We want a four-axis SCARA arm for packing and light assembly lines, about 1,200 a year. The customers are contract packers who run their own cells and pay for every repair, so their fitters must be able to change worn parts on site with hand tools. The halls are indoors and dry.

It has to carry 6 kg, gripper included, at 550 mm reach. Plan on 30 picks a minute at full load and full reach: 300 mm across, 50 mm up and down, and half a turn of the gripper. The work lies 210 to 550 mm from the shoulder axis and 110° to each side of straight ahead. We need 180 mm of lift and repeatability of 0.05 mm, and the load mustn't drop when the power goes. Keep it to 18 kg, because people lift it onto the table. The tables are drilled for four M8 bolts, 150 mm along by 170 mm across, with two 6 mm dowels on the bolt lines, midway along. Grippers clamp on 25 mm of a 20 mm round shank with a flat, and want two 6 mm air lines and a dozen signal wires on the arm. Our cabinet holds the drives and the stop circuit. It gives 220 V single phase for 900 W of motors in all, through one power and one signal cable. ISO 10218-1 and IEC 60204-1 apply.

Aim for 2,500 dollars in parts and labour, without the cabinet. We have lathes, mills, a sheet laser, press brakes, welding, a paint line and an assembly hall. Outside we can get sand, die and investment castings, forgings, extrusions, plastic and rubber mouldings, gears, grinding, plating and circuit boards.

The designer's answer:

## What 30 picks a minute asks

A cycle lasts 2 s: two sweeps of 0.4 s, four lift strokes of 0.2 s and 0.4 s for the gripper. A sweep of 300 mm at 550 mm radius is 0.545 rad, so the shoulder accelerates at 4 × 0.545 / 0.4² = 13.6 rad/s².

My mass estimates are 9.2 kg for the outer arm with its drives and 4.0 kg for the inner arm. About the shoulder, 6 × 0.55² + 9.2 × 0.425² + 4.0 × 0.15² = 3.6 kg m². I take 4, for the rotor and the spread of the masses.

| Axis | Needed | Rated / peak at the joint |
|---|---|---|
| J1 shoulder | 4 × 13.6 = 54 N m; 34 N m averaged over the cycle (rms) | 48 / 125 N m |
| J2 elbow, held against the sweep | 13.6 × (6 × 0.25 × 0.55 + 9.2 × 0.125 × 0.425) = 18 N m | 24 / 70 N m |
| J3 lift | 6.7 kg × (9.8 + 5) = 99 N | 180 / 540 N |
| J4 roll, half a turn in 0.4 s with a 6 kg disc of 200 mm | 0.03 × 79 = 2.4 N m | 3.4 / 10 N m |

Motors of 400, 200, 200 and 100 W cover this and use the whole 900 W.

At rest the outstretched arm tilts the shoulder bearing with 9.81 × (6 × 0.55 + 9.2 × 0.425 + 4.0 × 0.15) = 77 N m. Lifting adds 6.7 × 5 × 0.55 = 18 N m; the bearing's moment rating and life have yet to be checked against both.

## Layout

| Choice | Taken | Set aside |
|---|---|---|
| Joint reducers | Strain wave, 50:1, each with its own crossed roller bearing | Planetary: 3 arcmin of backlash is 0.48 mm at 550 mm |
| Elbow motor | On the elbow axis | In the base with a belt: the 0.79 kg motor costs only 0.79 × 0.3² = 0.07 kg m² here, and a belt adds stretch |
| Lift and roll | One hollow ball screw spline with two turning nuts | A screw beside a splined shaft: at 60 mm offset, 540 N puts 32 N m into the yoke |
| Roll reduction | Two belt stages, 11.52:1 | One stage from 20 teeth needs 230 teeth, a 220 mm pulley |
| Harness | Conduit from base to outer arm, over the top | Hollow joints: dearer drives, and joints to open for one broken wire |
| Structure | Aluminium castings | Steel weldment: a 3 mm wall weighs 1.6 times as much as 5.5 mm of aluminium |

The links are 300 and 250 mm. With the elbow at its 142° limit, the tool axis comes in to 185 mm from the shoulder.

## Shoulder and elbow

Each reducer's crossed roller bearing is the joint's only main bearing. J1's hangs under an aluminium ring spigoted into the base top, and the whole drive lifts out upward. In steel the ring would weigh 0.65 kg more; in aluminium it gives the reducer's M5 screws 10 mm of thread, twice their diameter. J2's sits in the outer frame with its output down on the inner arm. At both joints four M5 screws hold the motor, adapter and wave generator as one unit, which comes off with the joint still bolted together.

Neither joint has a brake. Without power, the cabinet shorts the motor windings through resistors.

The end stops are urethane buffers that meet M10 screws of class 12.9, 1.5° past the working range. At 400°/s the loaded arm holds ½ × 4 × 7² ≈ 98 J. The buffers can't absorb that: even crushed flat, J1's 11 mm pad would have to push back with 98 / 0.011 = 8900 N on average, or 56 MPa on its 20 × 8 mm. Until they can, the controller must take the speed off first.

## The tool shaft

The grippers fix the shaft at 20 mm. Its 14 mm bore leaves a way through for gripper lines. Fully lowered, the tip hangs 264 mm below the spline nut. The sweep pushes 6 kg sideways with 45 N, which bends the shaft about 0.2 mm at its tip, and more if the load hangs lower; it must settle before the part is placed.

The 200 W lift motor turns the upper nut through 44 and 54 teeth. Load and shaft ask 0.17 N m of its 1.5 N m brake. Roll needs a brake too, because the shaft would otherwise wind itself down through the held screw nut.

At peak the second roll belt pulls 10 N m / 30.6 mm = 327 N, so it is set to 165 N a span. Eccentric cams, turned with a spanner, tension all three belts.

## Materials and processes at 1,200 a year

| Pieces | Material | Process | What it asks of the shape |
|---|---|---|---|
| Base, inner arm, outer frame | A356 | Gravity die cast, milled, painted | Draft, open pockets, stock on seats; a sand core in the base |
| Cover | PC-ABS | Injection moulded | 3 mm wall, 1° draft |
| Shoulder ring | 6061 | Turned | Drilled and slotted afterwards |
| Collars | C45 | Turned, blackened | Drilled and slotted afterwards |
| Adapters, nose, nut support | 6061 | Turned, then milled | Reducer pilot and seal seat in one chucking |
| Six pulleys | 6061 | Turned from toothed pulley stock | A hub is turned down from the toothed bar |
| Intermediate shaft | C45 | Turned, journal ground | Run-out groove |
| Lift motor bridge, bearing block | 6061 | Milled | The bridge starts as a hat section |
| Roll motor plate | S235 | Laser cut, tapped | Flat |
| Lids, strap | 5052 aluminium | Laser cut, coated | At most one bend |
| Panels | DC01 | Laser cut, coated | Flat |
| Bottom plate, harness clamps | 5052 aluminium | Laser cut | At most one bend |
| Bracket | Galvanised DX51D | Laser cut | One bend |
| Cams, small washers | Free-cutting steel | Turned | |
| Stop buffers | TPU | Moulded | Drafted |

Milling the inner arm from solid would start with 422 × 126 × 64 mm, 9.2 kg, for a piece of about 3 kg. Some 6 kg would become chips, which speaks for casting; whether 1,200 a year pay for the dies is still to be costed.

The lids, strap, bottom plate and harness clamps have plain holes only, so they are 1.6 mm aluminium. In steel they would add 0.4 kg.

Motors, reducers, screw spline, belts, bearing, seals and connectors are bought.

## Harness and earth

The conduit's 25 mm bore is about 40% full. It carries three motor cables, three encoder cables, a 24 V lead, an earth wire, fifteen user wires and two 6 mm air tubes, and is tied off at both ends. The robot cables end in plugs on a bracket behind the rear plate. An earth bar there takes one conductor in each way. A button on the arm frees both brakes with the drives off. A load that nobody holds then sinks, so the button needs a warning label, which isn't in the model yet.

## Building and servicing it

The J1 drive goes into the base, then the inner arm onto its output. The outer arm is built on the bench: elbow drive, spline nut, intermediate shaft, motors, then the screw nut. The shaft is wound in from below and run through its stroke to centre the screw nut, which is only then tightened. The outer arm is bolted on from under the elbow. The cover then passes over the conduit, and for service it slides back up it.

Three jobs are awkward. J1's motor is unplugged and taken out through the underside, so the base must leave the table. The lift belt and the second roll belt loop round the tool shaft, so the screw nut must come off the shaft, with an arbor to keep its balls in.

## Check against the brief

| Target | Verdict |
|---|---|
| 550 mm reach | Met: 300 + 250 |
| 6 kg, 30 picks a minute | Torques suffice on paper; rate, heat and settling to be tested |
| 210 to 550 mm, ±110° | Met with gripper and part up to about 85 mm wide: 185 to 550 mm, ±132°. Wider ones, like the 200 mm disc above, lose parts of the near edge to the keep-out zone. Open until the buyer gives their widths; the foot or the zone may have to be reshaped |
| 180 mm lift | Met: 200 mm, which takes the bare tip from 138 mm above table level to 62 mm below it. Over the robot's own table only 138 mm less the gripper's length is usable, so the buyer must be asked whether the work lies lower or the base needs a plinth |
| Half a turn of the gripper | Met: ±360° |
| 0.05 mm repeatability | To be tested |
| Load held without power | Met while all three belts are whole: 1.5 N m of brake against 0.17 on the lift, 0.32 against 0.02 on the roll |
| 18 kg | Missed: about 19.6 kg estimated, so it is a two-person lift |
| 220 V, 900 W, one power and one signal cable | Met: 400 + 200 + 200 + 100 = 900 W of 220 V motors, and one gland for each cable |
| Table holes, 25 mm shank | Met: four 9 mm holes at 150 × 170 mm, two 6 mm dowel holes midway; 29 mm of shank is free below the collar |
| Two air lines, twelve wires | Met: two and fifteen |
| Indoors and dry | Met; the shaft has no bellows, so no washdown |
| Repairs on site | To be tested; J1's motor and two belts are slow jobs, and the arbor and a belt tension meter must be supplied |
| ISO 10218-1, IEC 60204-1 | Missed at the end stops, which can't halt the loaded arm from full speed, and at the brake button, which lacks its warning label; the rest to be assessed with the cabinet |
| 2,500 dollars | Not costed; die castings, stock pulleys, catalogue motors and the outside conduit are meant to serve it, but parts and labour must be priced before release |

Two weak spots remain. J1's end stops can't halt the arm from full speed with 6 kg, and J2's are unproved. And with the elbow folded, the lowered shaft can reach the base's foot and the robot cables, so the controller must keep the tool axis out of a zone there. For a narrow gripper that zone lies outside the work area; a wide one enlarges it.

## Weak stops and 1.6 kg too much

The stops of both joints must be made to halt the arm from full speed with 6 kg by themselves, and be tested by running the arm into them. To be worked out are a longer braking path, and lugs, screws and castings that bear its force.

To come down to 18 kg, the user panel, rear plate, connector bracket and roll motor plate must become aluminium too, which saves about 0.4 kg. They carry threads or clinched parts, whose hold in aluminium must be worked out first. The three castings, 7.5 kg together, must give up the other 1.2 kg, with their stiffness worked out anew.

The model that follows has neither change yet. Both hold up its release: a stop that fails lets the arm strike someone, and people have to lift the robot.

design.py (build123d, millimetres) builds the pieces and their assembly, and ends with product, the parts list, where each made piece names the folder of its shop programs. Its other words: bodies: what moves as one, the first standing still; joins: how the copies of a body hold; joints: a tree, each at 0 in the pose drawn; stops: copies that meet at the end of a range; couples: gears, screws, belts and cables; cables: drawn only; order: each copy with the way it comes from, and how far; show: about six seconds of the product at work; stands: false if it is held, hung or bolted down; mounted: what a wall, door or bench holds; yearly: how many are made in a year; spec: the ratings, loads, sizes and flows of such a product; drives: what moves each axis; tools: tool points with their payload; unit: two parts of one bought reducer or screw; tolerances: datums, sizes and fits that matter, by piece. Part 1 of 4:

FILE: design.py
"""Four-axis SCARA robot, 550 mm reach, 6 kg payload."""

import functools
import math
from types import SimpleNamespace

from build123d import *


# Axes
INNER_LINK, OUTER_LINK, STROKE = 300, 250, 200
J1_RANGE, J2_RANGE, J4_RANGE = 132, 142, 360
KEEP_CLEAR = 15  # the least room that the controller leaves between the lower collar and the base's foot
OVERRUN, OVERTRAVEL = 1.5, 3  # the buffers lie so many degrees (J1, J2) and mm (J3) past the controller's limits

# Threads and sheet
PITCH = {3: 0.5, 4: 0.7, 5: 0.8, 6: 1, 8: 1.25, 10: 1.5}
TAP_DRILL = {3: 2.5, 4: 3.3, 5: 4.2, 6: 5, 8: 6.8, 10: 8.5}
CLEAR = {3: 3.4, 4: 4.5, 5: 5.5, 6: 6.6, 8: 9}
RUN_OUT = 2.5  # pitches of drilled hole under a blind thread
LEAD_IN = 0.5
FIT = 0.02  # play of a pilot, taken off the shaft
THIN_SHEET, PANEL_SHEET, PLATE = 1.6, 1.9, 4.76  # the thin sheet is aluminium, the other two are steel
LUG_T, CAPTIVE_WASHER, TOOTHED_WASHER = 0.8, (12, 1), (8, 0.7)
PIN_D, PIN_L, PIN_SLOT, REAM_STOCK = 4, 10, 5, 0.2  # the dowels stand half in each piece; the ring and the reducers take them in radial slots
SCREW_HEADS = {"ISO4762": {3: (5.5, 3, 2.5), 4: (7, 4, 3), 5: (8.5, 5, 4), 6: (10, 6, 5), 8: (13, 8, 6), 10: (16, 10, 8)}, "ISO7380": {3: (5.7, 1.65, 2), 4: (7.6, 2.2, 2.5), 5: (9.5, 2.75, 3)}}

# Base
BASE_R, BASE_REAR, BASE_TOP, BASE_EDGE, FOOT_BLEND = 73, 159, 159, 3, 3
BASE_WALL, BASE_BACK_WALL, DECK, DECK_END = 5.5, 8, 14, 87
FOOT_T, FOOT_NOSE, FOOT_CORNER, FOOT_R = 12, -83, -63, 10
FOOT_HALF = 95
FOOT_HOLES, FOOT_SPOT_D, FOOT_SPOT_Z = [(x, y) for x in (-45, 105) for y in (-85, 85)], 22, 11  # M8 table bolts on spot faces
FOOT_DOWELS, DOWEL_D = [(30, -85), (30, 85)], 6  # H7
EARS, EAR_W, EAR_SEAT, EAR_TOP, EAR_FACED = [(63, -42), (63, 42)], 18, 9, 17, 102  # the connector bracket is screwed up against them
SUMP_INSET, SUMP_DEPTH, HATCH_INSET = 7, 4, 18  # recess and opening under the base
BOTTOM_SCREWS = [(x, side * y) for x, y in ((-43, 43), (45, 61), (125, 61)) for side in (-1, 1)]
REAR_MIDDLE, REAR_PLATE, REAR_OPENING = 85, (120, 136), (92, 108)  # widths and places across the back
REAR_SCREWS = [(y, z) for y in (-53, 53) for z in (-61, 0, 61)]  # from the plate's middle
GLANDS_AT, REAR_SOCKET_AT, REAR_AIR_AT = [(-24, -35), (24, -35)], (-24, 15), [(-22, 37), (22, 37)]
CONDUIT_X, CONDUIT_D, CONDUIT_THREAD, CONDUIT_HOLE, FITTING_H, FITTING_SEAT = 125, 30, 32, 32.5, 30.5, 12
RING_D, RING_H, RING_SPIGOT_D, RING_SPIGOT_H = 147, 11, 110, 3
RING_CIRCLE, RING_SCREWS, RING_SINK_D, RING_SINK, RING_PLAY = 124, 6, 11, 6.5, 0.12
RING_PIN_ANGLE, ZERO_BOSS_R, ZERO_GUIDE_D, ZERO_LAND = 165, 6, 6, 14  # a pin through the inner arm into the ring's dowel slot sets J1 to zero

# Joint stops: a cast lug in a urethane buffer meets the sunk heads of two class 12.9 screws
LUG, LUG_ROOT, BUFFER = (16, 20), (20, 24), (20, 42)  # along and across the arm
STOP_SCREW, STOP_SCREW_L, STOP_SINK_D, STOP_PAD = 10, 16, 16.5, (56, 21)
J1_STOP = SimpleNamespace(lug=86, lug_h=13, buffer_h=8, circle=90, sink=2, swing=J1_RANGE)
J2_STOP = SimpleNamespace(lug=70, lug_h=6, buffer_h=6, circle=72, sink=4.5, swing=J2_RANGE)

# Strain wave units of size 25 and 20; z = 0 is the flange's face on the output side
GEAR_RATIO, GEAR_FLANGE, GEAR_PILOT_H, GEAR_BOLTS, GEAR_PROUD, ROLLER = 50, 10, 3, 8, 3, 3.5
J1_GEAR = SimpleNamespace(flange=107, case=86, height=26, out=63, pilot=67, o_ring=70, cup=62, circle=96, pin=-135, out_circle=42, out_pin=26, out_screw=8, out_deck=10, arm_deck=14)
J2_GEAR = SimpleNamespace(flange=93, case=72, height=22, out=52, pilot=56, o_ring=60, cup=50, circle=82, pin=-169, out_circle=32, out_pin=21.5, out_screw=6, out_deck=8, arm_deck=12)
ADAPTER_H, ADAPTER_TAP, CAM_HUB_D, SEAL_D, SEAL_H, SEAL_SINK, CORD, CORD_SEAT = 20, 11, 22, 35, 7, 6, 2, (2.6, 1.5)
ADAPTER_SLOT = (10, 5.5)  # the slots clear the reducer's own screws, so that the motor comes off without them
CAM_WASHER_D, CAM_WASHER_T = CAM_HUB_D, 3  # the washer covers the hub's whole end and shuts its keyway against the grease
NIP = 0.5  # hubs stand this far past their shafts, so that the end screw clamps them

# AC servo motors with the standard 60 and 40 mm flanges
FRAME_60 = SimpleNamespace(side=60, flange=7, pilot=50, pilot_h=3, circle=70, screw=5, shaft=14, reach=30, shoulder=3.5, end_screw=5, rotor=30, key=(5, 12, 3), key_at=14, encoder=20)
FRAME_40 = SimpleNamespace(side=40, flange=5, pilot=30, pilot_h=2.5, circle=46, screw=4, shaft=8, reach=25, shoulder=3, end_screw=3, rotor=20, key=(3, 8, 1.8), key_at=11.5, encoder=18)
J1_MOTOR = SimpleNamespace(frame=FRAME_60, stator=82, stack=44, brake=0, power=(-90, 90), signal=(90, -90))  # plugs: side and outlet, in degrees
J2_MOTOR = SimpleNamespace(frame=FRAME_60, stator=56, stack=23, brake=0, power=(90, 0), signal=(-90, 0))
J3_MOTOR = SimpleNamespace(frame=FRAME_60, stator=56, stack=23, brake=26, power=(90, -90), signal=(-90, 90))
J4_MOTOR = SimpleNamespace(frame=FRAME_40, stator=54, stack=25, brake=28, power=(90, -90), signal=(-90, 90))
PLUG_BODY, PLUG_DEPTH, PLUG_GRIP, SOCKET_H = (12, 16, 9), 3, 0.06, 3
PLUG_NOSES = {"power": (7, 11), "brake": (9, 9), "encoder": (5, 13)}  # coded: each is too wide or too long for the other two sockets

# Inner arm; pairs are at the shoulder and at the elbow
ARM_Z, ARM_H = 173, 51
ARM_BOTTOM_R, ARM_CREASE_R, ARM_TOP_R, ARM_CREASE_Z, ARM_EDGE = (60, 53), (63, 59), (56, 53), (32.5, 16.5), 5
ARM_WALL, ARM_RIB, ARM_HUB_R, ARM_POCKET_D, CORE_DRAFT, CAST_FILLET = 5, 4.5, 53, 92, 2, 3
ARM_CROSS_X, NECK_RECESS_D, NECK_RECESS, DIMPLE_D, DIMPLE = -159, 90, 7, 17, 4.5
LID_D, LID_SINK, LID_CIRCLE, LID_TAP, LID_BOSS_D = 100, 3.5, 90, 6, 10

# Outer frame; heights from its underside
FRAME_Z, SEAM, FRAME_TOP, SKIN_DRAFT = 231, 55, 58, 1
TIP_R, FRAME_REAR = 45, 53.5
CORNER_Y, CORNER_R, FLANK_R, ROOF_FLANK_R = 24, 40, 1100, 1150
FRAME_WALL, FRAME_FLOOR, LEDGE = 5.5, 5, 3.3
CHIN_R, CHIN_SHIFT, CHIN_ROOT, CHIN_H, ELBOW_BOSS_H, ELBOW_BOSS_TAIL = 42, -2, 2, 10, 5, 6  # the chin runs flush into the tip
ELBOW_BOSS_R = 45
GEAR_SEAT, GEAR_WELL_D, PLATFORM_X, STOCK = 13, 95, -15, 1.5
NUT_SEAT, NUT_WELL_D, NUT_BLOCK, BELT_GATE = 8, 66, 24, 62
REGISTER_D, REGISTER_H, SUPPORT_CIRCLE, SUPPORT_ANGLES = 67, 4, 75, (-140, -70, 70, 140)
PLATE_Y, BOSS_R, BOSS_TAP, IDLER_SEAT, IDLER_PAD_L, CROSS_RIB_H = 46, 6, 11, 7, 30, 20
BOSS_W, CAM_BOSS_W = 10, 18  # a boss under a tension cam carries the slide on both sides of its notch
TOOLING_HOLES = [(x, side * y) for x, y in ((-205, 37), (-62, 28)) for side in (-1, 1)]  # they hold the casting on the mill
EARTH_BOSS = (-2, -53)
ELBOW_ZERO, ELBOW_ZERO_DEPTH = (-29, 29), 10  # a pin through the inner arm into this blind hole sets J2 to zero

# Cover; heights from the seam
COVER_H, COVER_WALL, COVER_BACK_WALL, COVER_EDGE = 146, 3, 4.2, 6
ROOF_START, ROOF_R, ROOF_SLOPE = -92, 225, 31
TURRET_R, TURRET_H, TURRET_HOLE, TURRET_DRAFT, TURRET_BLEND = 31, 144, 43, 1.2, 2
FACET_ROWS = [(-282, 43, 38), (-248, 46, 56), (-215, 50, 82), (-190, 54, 102), (-150, 58, 125), (-110, 61, 139), (-75, 63, 149)]  # x, y and z of its lower edge
FACET_SLOPE = 2.5
STEP_Z, STEP_SLOPE, STEP_BEVEL, STEP_DEPTH = 31, 19, 6, 3
CHEEK_X, CHEEK_Y, CHEEK_BACK, CHEEK_FLARE = 8, 61, 14, 7
WINDOW = (-90, 30, 68)  # from, to and width, over the user panel; the cover slides up the conduit by it
GATE_X, GATE_HOLE = 37, 6  # the sprue's foot is drilled out, under the back strap
INSERT_D, INSERT_L, ROOF_HOLE, HEAD_HOLE = 5, 4, 9, 12

# Back strap, which ties the cover to the frame
STRAP_W, STRAP_FRONT, STRAP_FOOT, STRAP_Y, FRAME_SCREW_Z, COVER_SCREW_Z = 42, 31, 10, 14, (18, 43), (70, 171)

# User panel. It stands under the roof on two posts, so that the harness stays as it is when the cover comes off
PANEL_FRONT, PANEL_SHOULDER, PANEL_REAR, PANEL_W, PANEL_TAIL_W = -94, 0, 34, 104, 80
PANEL_POSTS, PANEL_POST_AF, PANEL_POST_TAP, POST_STUD_L = [(-31, side * PLATE_Y) for side in (-1, 1)], 12.7, 12, 20
ROOF_SCREWS = [(x, y) for x in (-53, -9) for y in (-44, 44)]
ROOF_STANDOFF, ROOF_WASHER = (7.1, 4), (4.3, 12, 1)  # the screws seat on steel, and their washers trap the roof
ARM_CONDUIT_X, PANEL_AIR_AT, BUTTON_AT, PANEL_SOCKET_AT, LAMP_AT = 2, [(-78, -22), (-78, 22)], (-68, -4), (-52, 14), (-54, -22)  # places across the arm
PANEL_THREAD, GLAND_THREAD = 12, 20
AIR_REACH, BUTTON_REACH, LAMP_REACH, FITTING_THREAD, CONDUIT_BORE, AIR_TUBE, TRUNK_D, GLAND_L = 14, 16, 14, 14, 25, 6, 11, 24
DSUB_CUT, DSUB_PITCH, DSUB_FLANGE, DSUB_SHELL, DSUB_BODY, JACK_H = (28, 11), 33.3, (39.2, 12.5, 0.8), (24.7, 7.9, 6.2), (27.5, 10.7, 10), 4.8  # DA-15 to IEC 60807, on the panel's front

# Ball screw spline; the nuts have the catalogue's flange and pulley seats
SHAFT_D, SHAFT_BORE, SHAFT_L, SHAFT_LEAD, TIP_Z, TOOL_FLAT = 20, 14, 440, 20, 138, (14, 12)
NUT_BODY, NUT_FLANGE, NUT_FLANGE_T, NUT_CIRCLE, NUT_TAP = 48, 64, 6, 56, 11
SPLINE_NUT = SimpleNamespace(length=59, seat=36, circle=30, face=22, ring=(-22, 7))
SCREW_NUT = SimpleNamespace(length=45, seat=39.5, circle=31, face=-9, ring=(-4, 25))
COLLAR_D, COLLAR_H, COLLAR_SLIT, COLLAR_SCREW_X, COLLAR_SEAT, COLLAR_SINK_D, COLLAR_TAP, COLLAR_Z = 40, 13, 1.5, -14.5, 5, 7.6, 8.1, (29, 422)
COLLAR_TURN = -70  # of the upper collar, about the shaft
CIRCLIP, CIRCLIP_GROOVE, CIRCLIP_ROOM = (27, 1.2), (19, 1.3), (29, 1.5)  # DIN 471 for 20, sunk in each collar's outer face
NOSE_D, NOSE_TAIL, NOSE_FLANGE_H, NOSE_NECK_D, NOSE_H = 64, 8, 17, 50, 41
NOSE_BORE, NOSE_PILOT, NOSE_TAP, NOSE_FLOOR, NOSE_MOUTH = 40, 48.3, 12.5, 6, 42  # the frame alone seats the spline nut
BUMPER_D, BUMPER_T, BUMPER_SEAT = (24, 38), 8, 3
SUPPORT_H, SUPPORT_FLANGE_D, SUPPORT_FLANGE_T, SUPPORT_BORE, SUPPORT_ROOF, NUT_FLOAT = 24, 82, 5, 61, 8, 0.3  # the screw nut floats until the shaft has centred it

# Belt drives
BELT_PITCH, PITCH_LINE, BELT_BACK, TOOTH_H, TOOTH_TIP_R, FLANK_SHIFT, LAND_R, GROOVE_PLAY = 3, 0.38, 1.26, 1.14, 0.85, 0.61, 0.25, 0.03  # the round GT3 tooth of 3 mm pitch
LIFT_BELT = SimpleNamespace(large=54, small=44, length=399, width=12)
ROLL_BELT = SimpleNamespace(large=64, small=20, length=282, width=15)
FIRST_BELT = SimpleNamespace(large=72, small=20, length=357, width=9)
BELT_PLAY, PULLEY_RECESS, PULLEY_WEB, PULLEY_BORE, PULLEY_DISH, PULLEY_HUB, FLANGE_T, CAP_FLOOR = 2, 3, 7, 22, 50, 46, 1.2, 3
LIFT_FLANGE = SimpleNamespace(d=47, boss=20, h=4, frame=FRAME_60)
ROLL_FLANGE = SimpleNamespace(d=22, boss=11.5, h=3, frame=FRAME_40)
BEARING = SimpleNamespace(bore=10, journal=10.004, relief=9.5, shoulder=14.5, race=17, abutment=24, d=30, h=14)  # 3200, two rows; ground k5 journal, H7 seat
IDLER_BLOCK, IDLER_EAR, IDLER_BOSS_L, IDLER_FLOOR, IDLER_NECK, KEEPER_Y, KEEPER_TAP = (38, 84), 5, 50, 3, 4, 19.5, 12.5
IDLER_SCREWS = [(x, y) for x in (-9, 9) for y in (-36, 36)]
IDLER_KEY, IDLER_TAP, IDLER_WASHER, E_CLIP, CLIP_GROOVE = (3, 25, 1.8), 11, (16, 2.5), (16, 1), (8, 1.1)
TENSION_D, TENSION_H, TENSION_AF, TENSION_HEAD, TENSION_THROW, TENSION_PLAY = 10, 4, 15.875, 4, 1.5, 0.2  # two of them push each slide along its slots to tension the belt
LIFT_PLATE = SimpleNamespace(length=60, feet=18)
ROLL_PLATE = SimpleNamespace(length=44, feet=13)
PLATE_HALF, BRIDGE_H, BRIDGE_ROOF, BRIDGE_FOOT, BRIDGE_LEG = 53, 22.5, 7, 5, (28, 34)  # the lift motor's heat goes down these legs into the frame

# Wiring hardware
CLAMP_W, CLAMP_LEG_W, CLAMP_REACH, CLAMP_DROP, CLAMP_BEND, TIE_Z, TIE_Y, TIE_SLOT, TIE_T = 46, 26, 25, 30, 1.5, 22, 6, (7, 3), 1.2
BUNDLE_D, PAD_H = 22, 10
BRACKET_X, BRACKET_W, BRACKET_H, BRACKET_FOOT, BRACKET_BEND, BRACKET_WINDOW = 76, 96, 99, 18, 2, (32, 58)  # it faces the rear opening
BOARD_AT, BOARD_SIZE, BOARD_T, BOARD_HOLE, STANDOFF_D, STANDOFF_H = (20, 55), (48, 84), 1.6, 3.2, 4.2, 8  # across and up the bracket
BOARD_SCREWS = [(x, y) for x in (-19.5, 19.5) for y in (-37.5, 37.5)]
BOARD_PLUGS = {"trunk": (-15, 0), "24 V in": (-19.5, 22), "24 V out": (-12.5, 22), "cell": (17.5, 26), "spare cell": (17.5, -26), **{f"J{k + 1}": (4, 18 * k - 27) for k in range(4)}}
POWER_AT, POWER_BODY, POWER_DEPTH, POWER_FLANGE, POWER_STUDS, POWER_PLUG = (-20, 43), (23, 35), (14, 12), (60, 2), (-24, 24), (19, 31, 10, 12)  # 3 x 5 ways at 6.35
BRAKE_BOARD_X, BRAKE_BOARD_SIZE, BRAKE_BOARD_SCREWS = -34, (20, 66), [(0, -29), (0, 29)]
BRAKE_PLUGS = {"J3": (-4, 20), "J4": (4, 20), "button": (0, 4), "harness": (0, -20)}
BAR_AT, BAR_SIDE, BAR_L, BAR_STUDS, BAR_PITCH, BAR_HOLE = (-40, 55), 8, 84, [(0, -37), (0, 37)], 7.5, 4  # the earth bar stands upright beside the power socket
BAR_WAYS = ("rear plate", "supply", "J1", "J2", "J3", "J4", "outer frame", "base")  # from the bottom, one conductor in each
STUD_L, BAR_STUD_L, LUG_REACH, BASE_EARTH_AT, REAR_EARTH_AT = 10, 16, 14, (60, -22), (22, 15)
CELL_D, CELL_L, CELL_H, CELL_AT, CELL_TAB = 14.5, 50.5, 9, (27, 108), (26, 22)  # it is clipped to a tab of the bracket, over its board


def tan(degrees):
    return math.tan(math.radians(degrees))


def polar(radius, degrees):
    return Vector(radius * math.cos(math.radians(degrees)), radius * math.sin(math.radians(degrees)))


def bolt_circle(d, count, start=0):
    return [tuple(polar(d / 2, start + 360 * k / count))[:2] for k in range(count)]


def pitch_r(teeth):
    return teeth * BELT_PITCH / (2 * math.pi)


def tip_r(teeth):
    return round(pitch_r(teeth) - PITCH_LINE, 2)


def centres(belt):
    """Distance between the pulleys for a stock belt length."""
    large, small = pitch_r(belt.large), pitch_r(belt.small)
    free = belt.length - math.pi * (large + small)
    return round((free + math.sqrt(free ** 2 - 8 * (large - small) ** 2)) / 4, 1)


def stop_places(stop):
    angle = 180 - stop.swing - OVERRUN - math.degrees(math.asin((BUFFER[1] + SCREW_HEADS["ISO4762"][STOP_SCREW][0]) / 2 / stop.circle))
    return [tuple(polar(stop.circle, side * angle))[:2] for side in (-1, 1)]


def plate_feet(plate, x=0):
    return [(x + dx, y) for dx in (-plate.feet, plate.feet) for y in (-PLATE_Y, PLATE_Y)]


def motor_holes(frame):
    return bolt_circle(frame.circle, 4, 45)


def gear_holes(gear):
    return bolt_circle(gear.circle, GEAR_BOLTS, 180 / GEAR_BOLTS)


def output_holes(gear):
    return bolt_circle(gear.out_circle, GEAR_BOLTS)


def unit_holes(gear):
    """The screws that hold the motor and its adapter to the reducer's flange."""
    return bolt_circle(gear.circle, 4)


def flange_pin(gear):
    """The dowel of the reducer's case. J2's reducer is upside down."""
    return tuple(polar(gear.circle / 2, gear.pin if gear is J1_GEAR else -gear.pin))[:2]


def output_pin(gear):
    return tuple(polar(gear.out_pin, (180 if gear is J1_GEAR else -180) / GEAR_BOLTS))[:2]


# Places that follow from the sizes
J1_GEAR_Z = BASE_TOP - RING_SPIGOT_H
J1_FACE = J1_GEAR_Z + J1_GEAR.height - ARM_Z  # the output faces, from the inner arm's underside
J2_FACE = FRAME_Z + GEAR_SEAT - J2_GEAR.height - ARM_Z
LIFT_X, IDLER_X = centres(LIFT_BELT) - OUTER_LINK, centres(ROLL_BELT) - OUTER_LINK
ROLL_X = IDLER_X + centres(FIRST_BELT)
KEEP_OFF = COLLAR_D / 2 + KEEP_CLEAR
KEEP_OUT = ((FOOT_NOSE - KEEP_OFF, -FOOT_HALF - KEEP_OFF), (INNER_LINK + OUTER_LINK, FOOT_HALF + KEEP_OFF))  # corners of the zone that the tool's axis may not enter: the foot, and the cables' lane behind it
RING_HOLES, LID_HOLES, NUT_HOLES = bolt_circle(RING_CIRCLE, RING_SCREWS), bolt_circle(LID_CIRCLE, 4), bolt_circle(NUT_CIRCLE, 6, 30)
RING_PIN = tuple(polar(RING_CIRCLE / 2, RING_PIN_ANGLE))[:2]
SUPPORT_HOLES = [tuple(polar(SUPPORT_CIRCLE / 2, a))[:2] for a in SUPPORT_ANGLES]
FRAME_BOSSES = plate_feet(LIFT_PLATE, LIFT_X) + plate_feet(ROLL_PLATE, ROLL_X) + [EARTH_BOSS]
CAM_BOSSES = plate_feet(LIFT_PLATE, LIFT_X)[2:] + plate_feet(ROLL_PLATE, ROLL_X)[2:]
PANEL_Z = SEAM + COVER_H - COVER_WALL - PANEL_SHEET
PANEL_POST_H = PANEL_Z - FRAME_TOP
BACK, COVER_BACK = (Plane((FRAME_REAR, 0, z), x_dir=(0, 1, 0), z_dir=(1, 0, tan(SKIN_DRAFT))) for z in (SEAM, 0))  # the face under the back strap
PINION_H, FIRST_H, LIFT_H = (belt.width + BELT_PLAY for belt in (ROLL_BELT, FIRST_BELT, LIFT_BELT))
BLOCK_TOP = IDLER_FLOOR + BEARING.h
PINION_Z = IDLER_SEAT + BLOCK_TOP + IDLER_NECK
LIFT_MOTOR_Z, ROLL_MOTOR_Z = FRAME_TOP + BRIDGE_H, FRAME_TOP + PLATE
LIFT_PULLEY_Z = LIFT_MOTOR_Z - FRAME_60.shoulder - LIFT_FLANGE.h - LIFT_H
SCREW_NUT_Z = FRAME_TOP + SUPPORT_H
SCREW_PULLEY_H = round(SCREW_NUT_Z + SCREW_NUT.face + PULLEY_RECESS - LIFT_PULLEY_Z)
SPLINE_PULLEY_H = PINION_H + 1
ON_BASE, FLIP = (Align.CENTER, Align.CENTER, Align.MIN), Rot(180, 0, 0)


def broken(*points):
    """A half section (r, z); a third number chamfers that corner."""
    cut = []
    for before, point, after in zip(points[-1:] + points[:-1], points, points[1:] + points[:1]):
        here = Vector(*point[:2])
        ways = [(Vector(*other[:2]) - here).normalized() * point[2] for other in (before, after)] if len(point) > 2 else [Vector()]
        cut += [tuple(here + way)[:2] for way in ways]
    return cut


def section(points):
    with BuildSketch(Plane.XZ) as half:
        Polygon(*points, align=None)
    return half.sketch


def ring_section(bore, d, z0, z1):
    return section([(bore / 2, z0), (d / 2, z0), (d / 2, z1), (bore / 2, z1)])


def hexagon(across_flats, z=0):
    with BuildSketch(Plane.XY.offset(z)) as flats:
        RegularPolygon(across_flats / 2, 6, major_radius=False)
    return flats.sketch


def bore(d, depth):
    """A round cut from each current location, along its -z."""
    Cylinder(d / 2, depth, align=(Align.CENTER, Align.CENTER, Align.MAX), mode=Mode.SUBTRACT)


def seat(d, depth):
    """A bore with a lead-in chamfer."""
    bore(d, depth)
    Cone(d / 2, d / 2 + LEAD_IN, LEAD_IN, align=(Align.CENTER, Align.CENTER, Align.MAX), mode=Mode.SUBTRACT)


def tapped(size, depth):
    bore(size, depth)
    bore(TAP_DRILL[size], depth + RUN_OUT * PITCH[size])


def reamed(d, depth):
    bore(d, depth)
    bore(d - REAM_STOCK, depth + 1)


def holes(places, d):
    with Locations(*places):
        Circle(d / 2, mode=Mode.SUBTRACT)


def pin_slot(radius, angle, z):
    """A dowel clocks the piece by this radial slot, and leaves its centring to the pilot."""
    with BuildSketch(Plane.XY.offset(z)) as slot:
        with PolarLocations(radius, 1, angle):
            SlotOverall(PIN_SLOT, PIN_D + FIT)
    return slot.sketch


def below(z):
    """The plane at height z, as seen from underneath."""
    return Plane((0, 0, z), x_dir=(1, 0, 0), z_dir=(0, 0, -1))


def drafted(face, z0, z1, angle, radius=0):
    """A prism over a flat outline that narrows from z0 to z1, with the edge at z1 rounded."""
    way = math.copysign(1, z1 - z0)
    prism = Solid.extrude(Pos(0, 0, z0) * face, (0, 0, z1 - z0))
    sides = [f for f in prism.faces() if abs(f.normal_at().Z) < 0.1]
    prism = prism.draft(sides, Plane((0, 0, z0), z_dir=(0, 0, way)), angle)
    return prism.fillet(radius, prism.edges().filter_by(lambda e: abs(e.center().Z - z1) < 0.01)) if radius else prism


def corners(face):
    """The vertices at which an outline turns sharply."""
    ends = [(edge.position_at(t), edge.tangent_at(t)) for edge in face.edges() for t in (0, 1)]
    ways = {v: [way for at, way in ends if (at - Vector(v)).length < 1e-4] for v in face.vertices()}
    return [v for v, (a, b) in ways.items() if abs(a.dot(b)) < 0.999]


def disc(radius, x=0, y=0):
    return Face(Wire.make_circle(radius, Plane((x, y, 0))))


def oval(d, tail):
    """A round that is drawn out toward +x."""
    with BuildSketch() as outline:
        with Locations((tail / 2, 0)):
            SlotCenterToCenter(tail, d)
    return outline.face()


def pad(size, x=0, radius=CAST_FILLET):
    with BuildSketch() as outline:
        with Locations((x, 0)):
            RectangleRounded(*size, radius)
    return outline.face()


def lug(stop):
    """The tongue that carries the buffer, under its arm."""
    return drafted(pad(LUG, -stop.lug), stop.buffer_h - stop.lug_h, -stop.lug_h, CORE_DRAFT)


# ---------------------------------------------------------------- base

def base_plan(inset, rear, radius):
    with BuildSketch() as plan:
        Circle(BASE_R - inset)
        Rectangle(rear, 2 * (BASE_R - inset), align=(Align.MIN, Align.CENTER))
        fillet(plan.vertices().group_by(Axis.X)[-1], radius)
    return plan.face()


def sump_plan(play=0):
    return base_plan(SUMP_INSET + play, BASE_REAR - SUMP_INSET - play, 10 - play)


def hatch_plan():
    return base_plan(HATCH_INSET, BASE_REAR - HATCH_INSET, 8)


def foot_plan():
    with BuildSketch() as plan:
        with BuildLine():
            ThreePointArc((FOOT_CORNER, -FOOT_HALF), (FOOT_NOSE, 0), (FOOT_CORNER, FOOT_HALF))
            Polyline((FOOT_CORNER, FOOT_HALF), (BASE_REAR, FOOT_HALF), (BASE_REAR, -FOOT_HALF), (FOOT_CORNER, -FOOT_HALF))
        make_face()
        fillet(plan.vertices(), FOOT_R)
    return plan.face()


@functools.cache
def base_body():
    """The base's outside. It parts at y = 0, so the top of the foot falls away to both sides."""
    with BuildPart() as body:
        with BuildSketch(Plane.YZ):
            edge = FOOT_HALF + 1
            Polygon((-edge, 0), (edge, 0), (edge, FOOT_T), (0, FOOT_T + edge * tan(SKIN_DRAFT)), (-edge, FOOT_T), align=None)
        extrude(amount=2 * BASE_REAR, both=True)
        extrude(base_plan(0, BASE_REAR, BASE_EDGE + 1), BASE_TOP, dir=(0, 0, 1))
        fillet(body.edges().group_by(Axis.Z)[-1], BASE_EDGE / 2)
        fillet(body.edges().filter_by(lambda e: FOOT_T < e.center().Z < 2 * FOOT_T and abs(e.center().Y) < edge - 1 and -BASE_R - 1 < e.center().X < BASE_REAR + 1), FOOT_BLEND)
        extrude(foot_plan(), BASE_TOP, dir=(0, 0, 1), mode=Mode.INTERSECT)
    return body.part


@functools.cache
def base_room():
    with BuildPart() as room:
        extrude(Pos(0, 0, FOOT_T) * base_plan(BASE_WALL, BASE_REAR - BASE_BACK_WALL, 6), BASE_TOP - BASE_WALL - FOOT_T, dir=(0, 0, 1))
        fillet(room.edges().group_by(Axis.Z)[0] + room.edges().group_by(Axis.Z)[-1], CAST_FILLET)
        with BuildSketch(Plane.XZ):
            Polygon((-BASE_R, BASE_TOP), (-BASE_R, BASE_TOP - DECK), (DECK_END, BASE_TOP - DECK), (DECK_END + DECK, BASE_TOP), align=None)
        extrude(amount=BASE_R, both=True, mode=Mode.SUBTRACT)
    return room.part


def base_ears():
    """Two ears that reach into the hatch from the side walls, as cast."""
    with BuildSketch() as opening:
        add(hatch_plan())
        for x, y in EARS:
            SlotCenterPoint((x, 1.5 * y), (x, y), EAR_W, mode=Mode.SUBTRACT)
        fillet(corners(opening.face()), CAST_FILLET)
    with BuildPart() as ears:
        with BuildSketch(Plane.XY.offset(EAR_SEAT - STOCK)):
            with Locations((EARS[0][0], 0)):
                Rectangle(EAR_W + 2 * CAST_FILLET + 1, 2 * BASE_R - BASE_WALL)
            add(opening.face(), mode=Mode.SUBTRACT)
        extrude(amount=EAR_TOP - EAR_SEAT + STOCK)
    return ears.part


def rear_plane(x=BASE_REAR):
    return Plane((x, 0, REAR_MIDDLE), x_dir=(0, 1, 0), z_dir=(1, 0, 0))


def make_base():
    with BuildPart() as base:
        add(base_body())
        add(base_room(), mode=Mode.SUBTRACT)
        extrude(hatch_plan(), FOOT_T + 1, dir=(0, 0, 1), mode=Mode.SUBTRACT)
        add(base_ears())
        extrude(sump_plan(), SUMP_DEPTH, dir=(0, 0, 1), mode=Mode.SUBTRACT)
        with Locations((EARS[0][0], 0)):
            Box(2 * EAR_W, EAR_FACED, EAR_SEAT, align=ON_BASE, mode=Mode.SUBTRACT)
        with Locations(*[(x, y, EAR_TOP) for x, y in EARS]):
            bore(4, EAR_TOP - EAR_SEAT)
        with Locations(*[(x, y, FOOT_SPOT_Z) for x, y in FOOT_HOLES]):
            Cylinder(FOOT_SPOT_D / 2, FOOT_T, align=ON_BASE, mode=Mode.SUBTRACT)
        with BuildSketch(rear_plane()):
            RectangleRounded(*REAR_OPENING, 8)
        extrude(amount=-BASE_BACK_WALL - 1, mode=Mode.SUBTRACT)
        with Locations(rear_plane()), Locations(*REAR_SCREWS):
            bore(4, BASE_BACK_WALL + 1)
        with Locations((0, 0, BASE_TOP)):
            seat(RING_SPIGOT_D, DECK + 1)
            with Locations(*RING_HOLES):
                bore(6, DECK + 1)
            with Locations(*stop_places(J1_STOP)):
                bore(STOP_SCREW, DECK + 1)
                bore(STOP_SINK_D, J1_STOP.sink)
            with Locations(RING_PIN):
                reamed(PIN_D, PIN_L / 2)
            with Locations((CONDUIT_X, 0)):
                bore(CONDUIT_HOLE, DECK)
            with Locations(BASE_EARTH_AT):
                bore(4, DECK + 1)
        with Locations((0, 0, FOOT_T + 2)):
            for places, d in ((FOOT_HOLES, CLEAR[8]), (FOOT_DOWELS, DOWEL_D), (BOTTOM_SCREWS, 4)):
                with Locations(*places):
                    bore(d, FOOT_T + 2)
    return base.part


# ---------------------------------------------------------------- inner arm

def link_outline(radii, heights=(0, 0)):
    """The arm's outline through two round ends, on a plane that may climb toward the shoulder."""
    lean = 90 + math.degrees(math.asin((radii[0] - radii[1]) / INNER_LINK))
    a, b = polar(radii[0], lean), Vector(-INNER_LINK, 0) + polar(radii[1], lean)
    flat = Wire([Edge.make_three_point_arc((a.X, -a.Y), (radii[0], 0), a), Edge.make_line(a, b),
                 Edge.make_three_point_arc(b, (-INNER_LINK - radii[1], 0), (b.X, -b.Y)), Edge.make_line((b.X, -b.Y), (a.X, -a.Y))])
    return crease_plane(heights) * flat


def crease_plane(heights=ARM_CREASE_Z):
    return Plane((0, 0, heights[0]), x_dir=(INNER_LINK, 0, heights[0] - heights[1]), z_dir=(heights[1] - heights[0], 0, INNER_LINK))


@functools.cache
def inner_arm_body():
    """The outside: both halves lean in from a slanted crease, where the die parts."""
    with BuildPart() as body:
        loft([Face(link_outline(ARM_BOTTOM_R)), Face(link_outline(ARM_CREASE_R, ARM_CREASE_Z)), Face(link_outline(ARM_TOP_R, (ARM_H, ARM_H)))], ruled=True)
        fillet(body.faces().sort_by(Axis.Z)[-1].edges(), ARM_EDGE)
        add(drafted(pad(LUG_ROOT, -J1_STOP.lug), 0, J1_STOP.buffer_h - J1_STOP.lug_h, CORE_DRAFT))
        fillet(body.faces().filter_by(Plane.XY).sort_by(Axis.Z)[1].inner_wires()[0].edges(), CAST_FILLET / 2)
        add(lug(J1_STOP))
    return body.part


@functools.cache
def inner_arm_pockets():
    """Bays between the hubs, open underneath and parted by two cross ribs and two diagonals. The roof is thick under the elbow's stop screws."""
    half = ARM_BOTTOM_R[0] - ARM_WALL
    with BuildSketch() as bays:
        add(Face(link_outline([r - ARM_WALL for r in ARM_BOTTOM_R])))
        with Locations((-INNER_LINK / 2, 0)):
            Rectangle(INNER_LINK - 2 * ARM_HUB_R * 0.7, 3 * half, mode=Mode.INTERSECT)
        with Locations((0, 0), (-INNER_LINK, 0)):
            Circle(ARM_HUB_R, mode=Mode.SUBTRACT)
        with Locations((-J1_STOP.lug, 0), (J1_STOP.lug - INNER_LINK, 0)):
            Rectangle(ARM_RIB, 3 * half, mode=Mode.SUBTRACT)
        with Locations((ARM_CROSS_X, 0)):
            for angle in (-45, 45):
                Rectangle(4 * half, ARM_RIB, rotation=angle, mode=Mode.SUBTRACT)
        with Locations((-J1_STOP.lug, 0)):
            RectangleRounded(LUG_ROOT[0] + 3.5, LUG_ROOT[1] + 3.5, CAST_FILLET + 1, mode=Mode.SUBTRACT)
        with Locations(Location(RING_PIN, RING_PIN_ANGLE)):
            SlotCenterPoint((-ZERO_BOSS_R, 0), (0, 0), 2 * ZERO_BOSS_R, mode=Mode.SUBTRACT)
    elbow_bay, *others = bays.faces().sort_by(Axis.X)
    flanks = elbow_bay - Pos(-INNER_LINK, 0) * Face.make_rect(INNER_LINK, STOP_PAD[0])
    tops = [(elbow_bay, ARM_H - STOP_PAD[1]), *((bay, ARM_H - ARM_WALL) for bay in [*flanks.faces(), *others])]
    return [drafted(bay.fillet_2d(CAST_FILLET + 2, corners(bay)), -0.5, top, CORE_DRAFT, CAST_FILLET) for bay, top in tops]


def screw_pockets(stock=0):
    """The wells over the reducers' screws: from above at the shoulder, from below at the elbow."""
    with BuildSketch() as well:
        Circle(ARM_POCKET_D / 2)
        holes(LID_HOLES, LID_BOSS_D)
        fillet(corners(well.face()), CAST_FILLET + 2)
    return [drafted(well.face(), ARM_H + 2, J1_FACE + J1_GEAR.arm_deck + stock, CORE_DRAFT, CAST_FILLET),
            drafted(Pos(-INNER_LINK, 0) * well.face(), -1, J2_FACE - J2_GEAR.arm_deck - stock, CORE_DRAFT, CAST_FILLET)]


def spot_d(gear):
    return SCREW_HEADS["ISO4762"][gear.out_screw][0] + 1


def dimples():
    """Cast into each pilot's floor, round the hole that holds the arm on the mill."""
    return [drafted(disc(DIMPLE_D / 2), 0, J1_FACE + DIMPLE, 2 * CORE_DRAFT, 1.5), drafted(disc(DIMPLE_D / 2, -INNER_LINK), ARM_H + 2, J2_FACE - DIMPLE, 2 * CORE_DRAFT, 1.5)]


def make_inner_arm():
    elbow = Pos(-INNER_LINK, 0, 0)
    with BuildPart() as arm:
        add(inner_arm_body())
        add([*inner_arm_pockets(), *screw_pockets(1), *dimples()], mode=Mode.SUBTRACT)
        with Locations(below(0)):
            bore(NECK_RECESS_D, NECK_RECESS)
        # Each end: the output's pilot on one side, the screws' seat and the lid on the other
        for gear, place, side, face, depth, lid in ((J1_GEAR, Location(), FLIP, J1_FACE, J1_FACE - NECK_RECESS, Pos(0, 0, ARM_H)),
                                                    (J2_GEAR, elbow, Location(), J2_FACE, ARM_H - J2_FACE, elbow * FLIP)):
            with Locations(place * Pos(0, 0, face) * side * Pos(0, 0, depth)):
                seat(gear.out, depth)
                bore(CLEAR[6], depth + gear.arm_deck + 2)
                with Locations(*output_holes(gear)):
                    bore(CLEAR[gear.out_screw], depth + gear.arm_deck + 2)
                    with Locations((0, 0, -depth - gear.arm_deck)):
                        bore(spot_d(gear), 2)
            with Locations(place * Pos(*output_pin(gear), face) * side):
                reamed(PIN_D, PIN_L / 2)
            with Locations(lid):
                bore(LID_D + 1, LID_SINK)
                with Locations(*[(x, y, -LID_SINK) for x, y in LID_HOLES]):
                    tapped(3, LID_TAP)
        with Locations(elbow * Pos(0, 0, ARM_H)):
            with Locations(*stop_places(J2_STOP)):
                bore(STOP_SCREW, STOP_PAD[1])
                bore(STOP_SINK_D, J2_STOP.sink)
            with Locations(ELBOW_ZERO):
                bore(PIN_D, ARM_H - J2_FACE + J2_GEAR.arm_deck + CAST_FILLET + 1)
        with Locations((*RING_PIN, ARM_H)):
            bore(PIN_D, ARM_H)
            reamed(ZERO_GUIDE_D, ARM_H - ZERO_LAND)
    return arm.part


# ---------------------------------------------------------------- outer arm

def arm_plan(inset=0, flank=FLANK_R):
    """The outline at the seam: a round tip, bowed flanks, round corners and a flat back."""
    front, rear = Vector(-OUTER_LINK, 0), Vector(FRAME_REAR - CORNER_R, CORNER_Y)
    a, b, span = flank - TIP_R, flank - CORNER_R, (rear - front).length
    along, way = (a * a - b * b + span * span) / (2 * span), (rear - front) / span
    centre = front + way * along + Vector(way.Y, -way.X) * math.sqrt(a * a - along * along)
    n1, n2, back = (front - centre).normalized(), (rear - centre).normalized(), Vector(1, 0)
    start, middle, end = (centre + n * (flank - inset) for n in (n1, (n1 + n2).normalized(), n2))
    bend, flat = (rear + n * (CORNER_R - inset) for n in ((n2 + back).normalized(), back))
    side = [Edge.make_three_point_arc(start, middle, end), Edge.make_three_point_arc(end, bend, flat)]
    nose = Edge.make_three_point_arc((start.X, -start.Y), front - back * (TIP_R - inset), start)
    return Face(Wire([nose, *side, Edge.make_line(flat, (flat.X, -flat.Y)), *(e.mirror(Plane.XZ) for e in side[::-1])]))


@functools.cache
def frame_body():
    with BuildPart() as body:
        add(drafted(arm_plan(), SEAM, 0, SKIN_DRAFT, 1))
        add(drafted(disc(CHIN_R, CHIN_SHIFT - OUTER_LINK), CHIN_ROOT, -CHIN_H, CORE_DRAFT))
        add(drafted(oval(2 * ELBOW_BOSS_R, ELBOW_BOSS_TAIL), 0, -ELBOW_BOSS_H, CORE_DRAFT))
        add(lug(J2_STOP))
    return body.part


@functools.cache
def frame_room(stock=0):
    """The inside of the tray, less its bosses, pads and rib; stock is left on their tops."""
    with BuildSketch() as plan:
        add(arm_plan(FRAME_WALL))
        with Locations((NUT_BLOCK - OUTER_LINK, 0)):
            Rectangle(4 * TIP_R, 4 * TIP_R, align=(Align.MAX, Align.CENTER), mode=Mode.SUBTRACT)
        for x, y in FRAME_BOSSES + PANEL_POSTS:
            with Locations((x, y + math.copysign(2 * BOSS_R, y))):
                SlotCenterToCenter(4 * BOSS_R, CAM_BOSS_W if (x, y) in CAM_BOSSES else BOSS_W, rotation=90, mode=Mode.SUBTRACT)
        fillet(corners(plan.face()), CAST_FILLET + 2)
    with BuildSketch() as pads:
        with Locations(*[(IDLER_X, y) for y in {y for _, y in IDLER_SCREWS}]):
            RectangleRounded(IDLER_PAD_L, 2 * BOSS_R + 4, CAST_FILLET)
    with BuildSketch() as platform:
        Circle(GEAR_WELL_D / 2 + 3)
        with Locations((PLATFORM_X, 0)):
            Rectangle(2 * FRAME_REAR, 4 * TIP_R, align=(Align.MIN, Align.CENTER))
        fillet(corners(platform.face()), CAST_FILLET + 2)
    with BuildPart() as room:
        add(drafted(plan.face(), FRAME_TOP + 2, FRAME_FLOOR, 1.5, CAST_FILLET))
        islands = [(platform.face(), GEAR_SEAT + STOCK), (disc(NUT_WELL_D / 2 + 2, -OUTER_LINK), NUT_SEAT + stock), *((face, IDLER_SEAT + stock) for face in pads.faces())]
        add([drafted(outline, 0, top, CORE_DRAFT) for outline, top in islands], mode=Mode.SUBTRACT)
        with BuildSketch(Plane.XZ):
            with Locations((LIFT_X + LIFT_PLATE.feet, 0)):
                Trapezoid(ARM_RIB + 1, CROSS_RIB_H, 90 - CORE_DRAFT, align=(Align.CENTER, Align.MIN))
        extrude(amount=2 * TIP_R, both=True, mode=Mode.SUBTRACT)
    return room.part


def belt_gate():
    with BuildSketch() as gate:
        with Locations((-OUTER_LINK, 0)):
            Circle(NUT_WELL_D / 2)
            Rectangle(2 * NUT_BLOCK, BELT_GATE, align=(Align.MIN, Align.CENTER))
    return gate.face()


def back_holes(heights):
    return [(y, z - SEAM) for z in heights for y in (-STRAP_Y, STRAP_Y)]


def make_outer_frame():
    with BuildPart() as frame:
        add(frame_body())
        extrude(Pos(0, 0, SEAM) * arm_plan(LEDGE), FRAME_TOP - SEAM, dir=(0, 0, 1))  # the lip that locates the cover
        with BuildSketch(BACK):
            Rectangle(STRAP_W + 2, SEAM - STRAP_FOOT + 2, align=(Align.CENTER, Align.MAX))
        extrude(amount=-CAST_FILLET)
        add(frame_room(), mode=Mode.SUBTRACT)
        extrude(Pos(0, 0, NUT_SEAT) * belt_gate(), FRAME_TOP, dir=(0, 0, 1), mode=Mode.SUBTRACT)
        with Locations((0, 0, FRAME_TOP)):
            bore(GEAR_WELL_D, FRAME_TOP - GEAR_SEAT)
            with Locations(*FRAME_BOSSES, *[(x - OUTER_LINK, y) for x, y in SUPPORT_HOLES]):
                tapped(4, BOSS_TAP)
            with Locations(*PANEL_POSTS):
                tapped(5, BOSS_TAP)
            with Locations((-OUTER_LINK, 0)):
                seat(REGISTER_D, REGISTER_H)
        with Locations((0, 0, GEAR_SEAT)):
            seat(J2_GEAR.case, GEAR_SEAT + ELBOW_BOSS_H)
            with Locations(*gear_holes(J2_GEAR)):
                bore(5, GEAR_SEAT + ELBOW_BOSS_H)
            with Locations(flange_pin(J2_GEAR)):  # blind, so that the dowel stands on a floor
                reamed(PIN_D, PIN_L / 2)
        with Locations(Pos(*ELBOW_ZERO, -ELBOW_BOSS_H) * FLIP):
            reamed(PIN_D, ELBOW_ZERO_DEPTH)
        with Locations((-OUTER_LINK, 0, NUT_SEAT)):
            seat(NUT_BODY, NUT_SEAT + CHIN_H)
            with Locations(*NUT_HOLES):
                bore(CLEAR[4], NUT_SEAT + CHIN_H)
        with Locations((IDLER_X, 0, IDLER_SEAT)), Locations(*IDLER_SCREWS):
            bore(4, IDLER_SEAT)
        with Locations((0, 0, FRAME_FLOOR)), Locations(*TOOLING_HOLES):
            bore(CLEAR[6], FRAME_FLOOR)
        with Locations(BACK), Locations(*back_holes(FRAME_SCREW_Z)):
            bore(4, FRAME_WALL + 4)
    return frame.part


def cheek_outline(inset, z, slope=0):
    """A blunt wedge that lies inside the cover at its rear corners only."""
    rear = FRAME_REAR + 1.5 - inset
    with BuildSketch() as plan:
        with BuildLine():
            side, back = Vector(CHEEK_X, CHEEK_Y - inset), Vector(rear, CHEEK_BACK)
            far = side + polar(OUTER_LINK + 4 * TIP_R, 180 - CHEEK_FLARE)
            Polyline(side, far, (far.X, -far.Y), (side.X, -side.Y))
            Line(back, (back.X, -back.Y))
            for way in (-1, 1):
                Bezier((side.X, way * side.Y), (rear, way * (side.Y - (rear - side.X) * tan(CHEEK_FLARE))), (back.X, way * back.Y), weights=[1, 0.95, 1])
        make_face()
    prism = Solid.extrude(Pos(0, 0, -2 * OUTER_LINK) * plan.face(), (0, 0, 4 * OUTER_LINK))
    return prism.intersect(Face.make_rect(2000, 2000, Plane((0, 0, z), x_dir=(1, 0, tan(slope)), z_dir=(-tan(slope), 0, 1)))).faces()[0]


def facet_section(x, y, z, side):
    return Face(Wire.make_polygon([(x, side * (y + 5), z - 5 * FACET_SLOPE), (x, side * (y - 16), z + 16 * FACET_SLOPE), (x, side * (y + 15), z + 16 * FACET_SLOPE)]))

@functools.cache
def cover_body(wall=0):
    """The cover's outside, or with a wall the room inside it."""
    low, top = -2 * bool(wall), COVER_H - wall
    knee = Vector(ROOF_START, COVER_H - ROOF_R) + polar(ROOF_R - wall, 90 + ROOF_SLOPE)
    toe = knee - polar(120, ROOF_SLOPE)
    with BuildPart() as cheeks:  # the rear corners stand back above a rising bevel
        loft([cheek_outline(wall - 2 * STEP_DEPTH, -200), cheek_outline(wall - 2 * STEP_DEPTH, STEP_Z - STEP_BEVEL - wall, STEP_SLOPE),
              cheek_outline(wall, STEP_Z + STEP_BEVEL - wall, STEP_SLOPE), cheek_outline(wall + 1.8, top + 0.2)], ruled=True)
        fillet(cheeks.faces().sort_by(Axis.Z)[-1].edges(), COVER_EDGE - wall)
    with BuildPart() as body:
        loft([Pos(0, 0, z) * arm_plan(wall + z * tan(SKIN_DRAFT), flank) for z, flank in ((low, FLANK_R), (COVER_H + 5, ROOF_FLANK_R))], ruled=True)
        with BuildSketch(Plane.XZ):
            with BuildLine():
                Polyline(knee, toe, (toe.X, -10), (2 * FRAME_REAR, -10), (2 * FRAME_REAR, top), (ROOF_START, top))
                RadiusArc((ROOF_START, top), knee, wall - ROOF_R)
            make_face()
        extrude(amount=2 * TIP_R, both=True, mode=Mode.INTERSECT)
        roof = [f for f in body.faces() if f.normal_at().Z > 0.7]
        fillet([e for f in roof for e in f.edges() if sum(e in g.edges() for g in roof) == 1], COVER_EDGE - wall)
        add(cheeks.part, mode=Mode.INTERSECT)
        for side in (-1, 1):  # the crescent facets along the sloping edges
            loft([facet_section(x, y - 1.15 * wall, z, side) for x, y, z in FACET_ROWS], mode=Mode.SUBTRACT)
        add(drafted(disc(TURRET_R - wall + (TURRET_H - 30) * tan(TURRET_DRAFT), -OUTER_LINK), 30, TURRET_H - wall, TURRET_DRAFT, 0.5 if wall else 2))
        fillet(body.edges().filter_by(lambda e: e.is_closed and e.geom_type == GeomType.ELLIPSE), TURRET_BLEND + wall)
    return body.part


def cover_openings():
    """The turret's mouth, the window over the user panel, and the holes for that panel's standoffs, washers and screw heads."""
    with BuildSketch() as window:
        with Locations((WINDOW[0], 0)):
            RectangleRounded(WINDOW[1] - WINDOW[0], WINDOW[2], 6, align=(Align.MIN, Align.CENTER))
    return [drafted(disc(TURRET_HOLE / 2, -OUTER_LINK), TURRET_H + 1, TURRET_H - COVER_WALL - 1, 3), drafted(window.face(), COVER_H + 1, COVER_H - COVER_WALL - 1, 3),
            *(drafted(disc(d / 2, x, y), COVER_H + 1, COVER_H - COVER_WALL - 1, 3) for d, places in ((ROOF_HOLE, ROOF_SCREWS), (HEAD_HOLE, PANEL_POSTS)) for x, y in places),
            *(drafted(disc(ROOF_WASHER[1] / 2 + 1, x, y), COVER_H + 1, COVER_H - ROOF_WASHER[2], 3) for x, y in ROOF_SCREWS)]


@functools.cache
def cover_room():
    with BuildPart() as room:
        add(cover_body(COVER_WALL))
        with BuildSketch(COVER_BACK):  # the back is thicker, for its inserts
            with Locations((0, 2 * (FRAME_TOP - SEAM))):
                Rectangle(4 * TIP_R, COVER_H, align=(Align.CENTER, Align.MIN))
        extrude(amount=-COVER_BACK_WALL, mode=Mode.SUBTRACT)
    return room.part


def make_cover():
    with BuildPart() as cover:
        add(cover_body())
        add(cover_room(), mode=Mode.SUBTRACT)
        add(cover_openings(), mode=Mode.SUBTRACT)
        with Locations(COVER_BACK), Locations(*back_holes(COVER_SCREW_Z)):
            bore(INSERT_D, COVER_BACK_WALL + 1)
        with Locations((GATE_X, 0, COVER_H)):
            bore(GATE_HOLE, COVER_WALL + 1)
    return cover.part



RING_PROFILE = broken((J1_GEAR.case / 2, -RING_SPIGOT_H, LEAD_IN), ((RING_SPIGOT_D - RING_PLAY) / 2, -RING_SPIGOT_H, LEAD_IN), ((RING_SPIGOT_D - RING_PLAY) / 2, 0),
                      (RING_D / 2, 0, LEAD_IN), (RING_D / 2, RING_H, LEAD_IN), (J1_GEAR.case / 2, RING_H, LEAD_IN))
CAM_WASHER_PROFILE = broken((CLEAR[5] / 2, 0), (CAM_WASHER_D / 2, 0, LEAD_IN), (CAM_WASHER_D / 2, CAM_WASHER_T, LEAD_IN), (CLEAR[5] / 2, CAM_WASHER_T))


def make_shoulder_ring():
    with BuildPart() as ring:
        revolve(section(RING_PROFILE), Axis.Z)
        with Locations((0, 0, RING_H)):
            with Locations(*RING_HOLES):
                bore(CLEAR[6], RING_H)
                bore(RING_SINK_D, RING_SINK)
            with Locations(*gear_holes(J1_GEAR)):
                bore(5, RING_H + RING_SPIGOT_H)
            with Locations(flange_pin(J1_GEAR)):
                bore(PIN_D, RING_H + RING_SPIGOT_H)
        extrude(pin_slot(RING_CIRCLE / 2, RING_PIN_ANGLE, 0), RING_H, mode=Mode.SUBTRACT)
    return ring.part


def adapter_profile(gear):
    """From the motor's pilot up through the shaft seal to the reducer's pilot."""
    motor, pilot, top = FRAME_60.pilot / 2, gear.pilot / 2, ADAPTER_H
    seal = top - SEAL_SINK - SEAL_H
    return broken((motor, 0, LEAD_IN), (gear.flange / 2, 0, LEAD_IN), (gear.flange / 2, top, LEAD_IN),
                  (pilot, top, 0.3), (pilot, top - SEAL_SINK + 1), (SEAL_D / 2, top - SEAL_SINK + 1, 1), (SEAL_D / 2, seal), (SEAL_D / 2 - 3, seal),
                  (SEAL_D / 2 - 3, FRAME_60.pilot_h + 1), (motor, FRAME_60.pilot_h + 1))


def adapter(gear):
    with BuildPart() as plate:
        revolve(section(adapter_profile(gear)), Axis.Z)
        revolve(ring_section(gear.o_ring, gear.o_ring + 2 * CORD_SEAT[0], ADAPTER_H - CORD_SEAT[1], ADAPTER_H), Axis.Z, mode=Mode.SUBTRACT)
        with BuildSketch(Plane.XY.offset(ADAPTER_H)):
            with PolarLocations(gear.flange / 2, GEAR_BOLTS, 180 / GEAR_BOLTS):
                SlotCenterToCenter(gear.flange - gear.circle, ADAPTER_SLOT[0])
        extrude(amount=-ADAPTER_SLOT[1], mode=Mode.SUBTRACT)
        with Locations(below(0)):
            with Locations(*unit_holes(gear)):
                bore(CLEAR[5], ADAPTER_H)
            with Locations(*motor_holes(FRAME_60)):
                tapped(FRAME_60.screw, ADAPTER_TAP)
    return plate.part


def make_j1_adapter():
    return adapter(J1_GEAR)


def make_j2_adapter():
    return adapter(J2_GEAR)


def make_end_washer():
    with BuildPart() as washer:
        revolve(section(CAM_WASHER_PROFILE), Axis.Z)
    return washer.part


def tube(bore_d, d, length):
    with BuildPart() as piece:
        revolve(ring_section(bore_d, d, 0, length), Axis.Z)
    return piece.part


def buffer_body(stop):
    return drafted(pad(BUFFER), 0, stop.buffer_h, SKIN_DRAFT)


def buffer_core(stop):
    return drafted(pad(LUG), 0, stop.buffer_h, CORE_DRAFT)


def stop_buffer(stop):
    """It is bonded over its lug, with a thick pad on each flank."""
    with BuildPart() as buffer:
        add(buffer_body(stop))
        add(buffer_core(stop), mode=Mode.SUBTRACT)
    return buffer.part


def make_j1_stop_buffer():
    return stop_buffer(J1_STOP)


def make_j2_stop_buffer():
    return stop_buffer(J2_STOP)


# ---------------------------------------------------------------- nose, collars and nut support

BUMPER_Z = OVERTRAVEL + BUMPER_T - NOSE_H  # the floor of the recess in which the lower collar meets its buffer
NOSE_PROFILE = broken((NOSE_MOUTH / 2, -NOSE_H, LEAD_IN), (NOSE_NECK_D / 2, -NOSE_H, LEAD_IN), (NOSE_NECK_D / 2, -NOSE_FLANGE_H), (NOSE_D / 2 + NOSE_TAIL + 0.5, -NOSE_FLANGE_H),
                      (NOSE_D / 2 + NOSE_TAIL + 0.5, 0), (NOSE_PILOT / 2, 0, LEAD_IN), (NOSE_PILOT / 2, -5), (NOSE_BORE / 2, -5), (NOSE_BORE / 2, BUMPER_Z + NOSE_FLOOR),
                      (SHAFT_D / 2 + 1, BUMPER_Z + NOSE_FLOOR), (SHAFT_D / 2 + 1, BUMPER_Z), (BUMPER_D[1] / 2 + 0.1, BUMPER_Z), (BUMPER_D[1] / 2 + 0.1, BUMPER_Z - BUMPER_SEAT, LEAD_IN), (NOSE_MOUTH / 2, BUMPER_Z - BUMPER_SEAT))
COLLAR_PROFILE = broken((CIRCLIP_ROOM[0] / 2, 0), (COLLAR_D / 2, 0, LEAD_IN), (COLLAR_D / 2, COLLAR_H, LEAD_IN), (SHAFT_D / 2, COLLAR_H, LEAD_IN), (SHAFT_D / 2, CIRCLIP_ROOM[1]), (CIRCLIP_ROOM[0] / 2, CIRCLIP_ROOM[1]))
SUPPORT_PROFILE = broken((SUPPORT_BORE / 2, 1 - REGISTER_H), ((REGISTER_D - FIT) / 2, 1 - REGISTER_H, LEAD_IN), ((REGISTER_D - FIT) / 2, 0), (SUPPORT_FLANGE_D / 2, 0, LEAD_IN),
                         (SUPPORT_FLANGE_D / 2, SUPPORT_FLANGE_T, LEAD_IN), (REGISTER_D / 2, SUPPORT_FLANGE_T), (REGISTER_D / 2, SUPPORT_H, LEAD_IN),
                         ((NUT_BODY + NUT_FLOAT) / 2, SUPPORT_H, LEAD_IN), ((NUT_BODY + NUT_FLOAT) / 2, SUPPORT_H - SUPPORT_ROOF), (SUPPORT_BORE / 2, SUPPORT_H - SUPPORT_ROOF))


def make_nose():
    with BuildPart() as nose:
        revolve(section(NOSE_PROFILE), Axis.Z)
        extrude(oval(NOSE_D, NOSE_TAIL), NOSE_H, dir=(0, 0, -1), mode=Mode.INTERSECT)
        with Locations(*NUT_HOLES):
            tapped(4, NOSE_TAP)
    return nose.part


def make_stop_collar():
    with BuildPart() as collar:
        revolve(section(COLLAR_PROFILE), Axis.Z)
        Box(COLLAR_D, COLLAR_SLIT, 2 * COLLAR_H + 2, align=(Align.MAX, Align.CENTER, Align.CENTER), mode=Mode.SUBTRACT)
        with BuildSketch(Plane.XZ.offset(COLLAR_SEAT)):  # the notch for the screw's head
            SlotCenterPoint((-COLLAR_D / 2, COLLAR_H / 2), (COLLAR_SCREW_X, COLLAR_H / 2), COLLAR_SINK_D)
        extrude(amount=COLLAR_D / 2, mode=Mode.SUBTRACT)
        with Locations(Plane((COLLAR_SCREW_X, -COLLAR_D / 2, COLLAR_H / 2), z_dir=(0, -1, 0))):
            bore(CLEAR[4], COLLAR_D / 2)
            tapped(4, COLLAR_D / 2 + COLLAR_TAP)
    return collar.part


def make_nut_support():
    with BuildPart() as support:
        revolve(section(SUPPORT_PROFILE), Axis.Z)
        with Locations((0, 0, SUPPORT_H - SUPPORT_ROOF)):  # the lift belt's way out
            Box(SUPPORT_FLANGE_D, SUPPORT_BORE, SUPPORT_H, align=(Align.MIN, Align.CENTER, Align.MAX), mode=Mode.SUBTRACT)
        with Locations(*[(x, y, SUPPORT_FLANGE_T) for x, y in SUPPORT_HOLES]):
            bore(CLEAR[4], SUPPORT_FLANGE_T)
        with Locations(*[(x, y, SUPPORT_H) for x, y in NUT_HOLES]):
            bore(4, SUPPORT_ROOF)
    return support.part
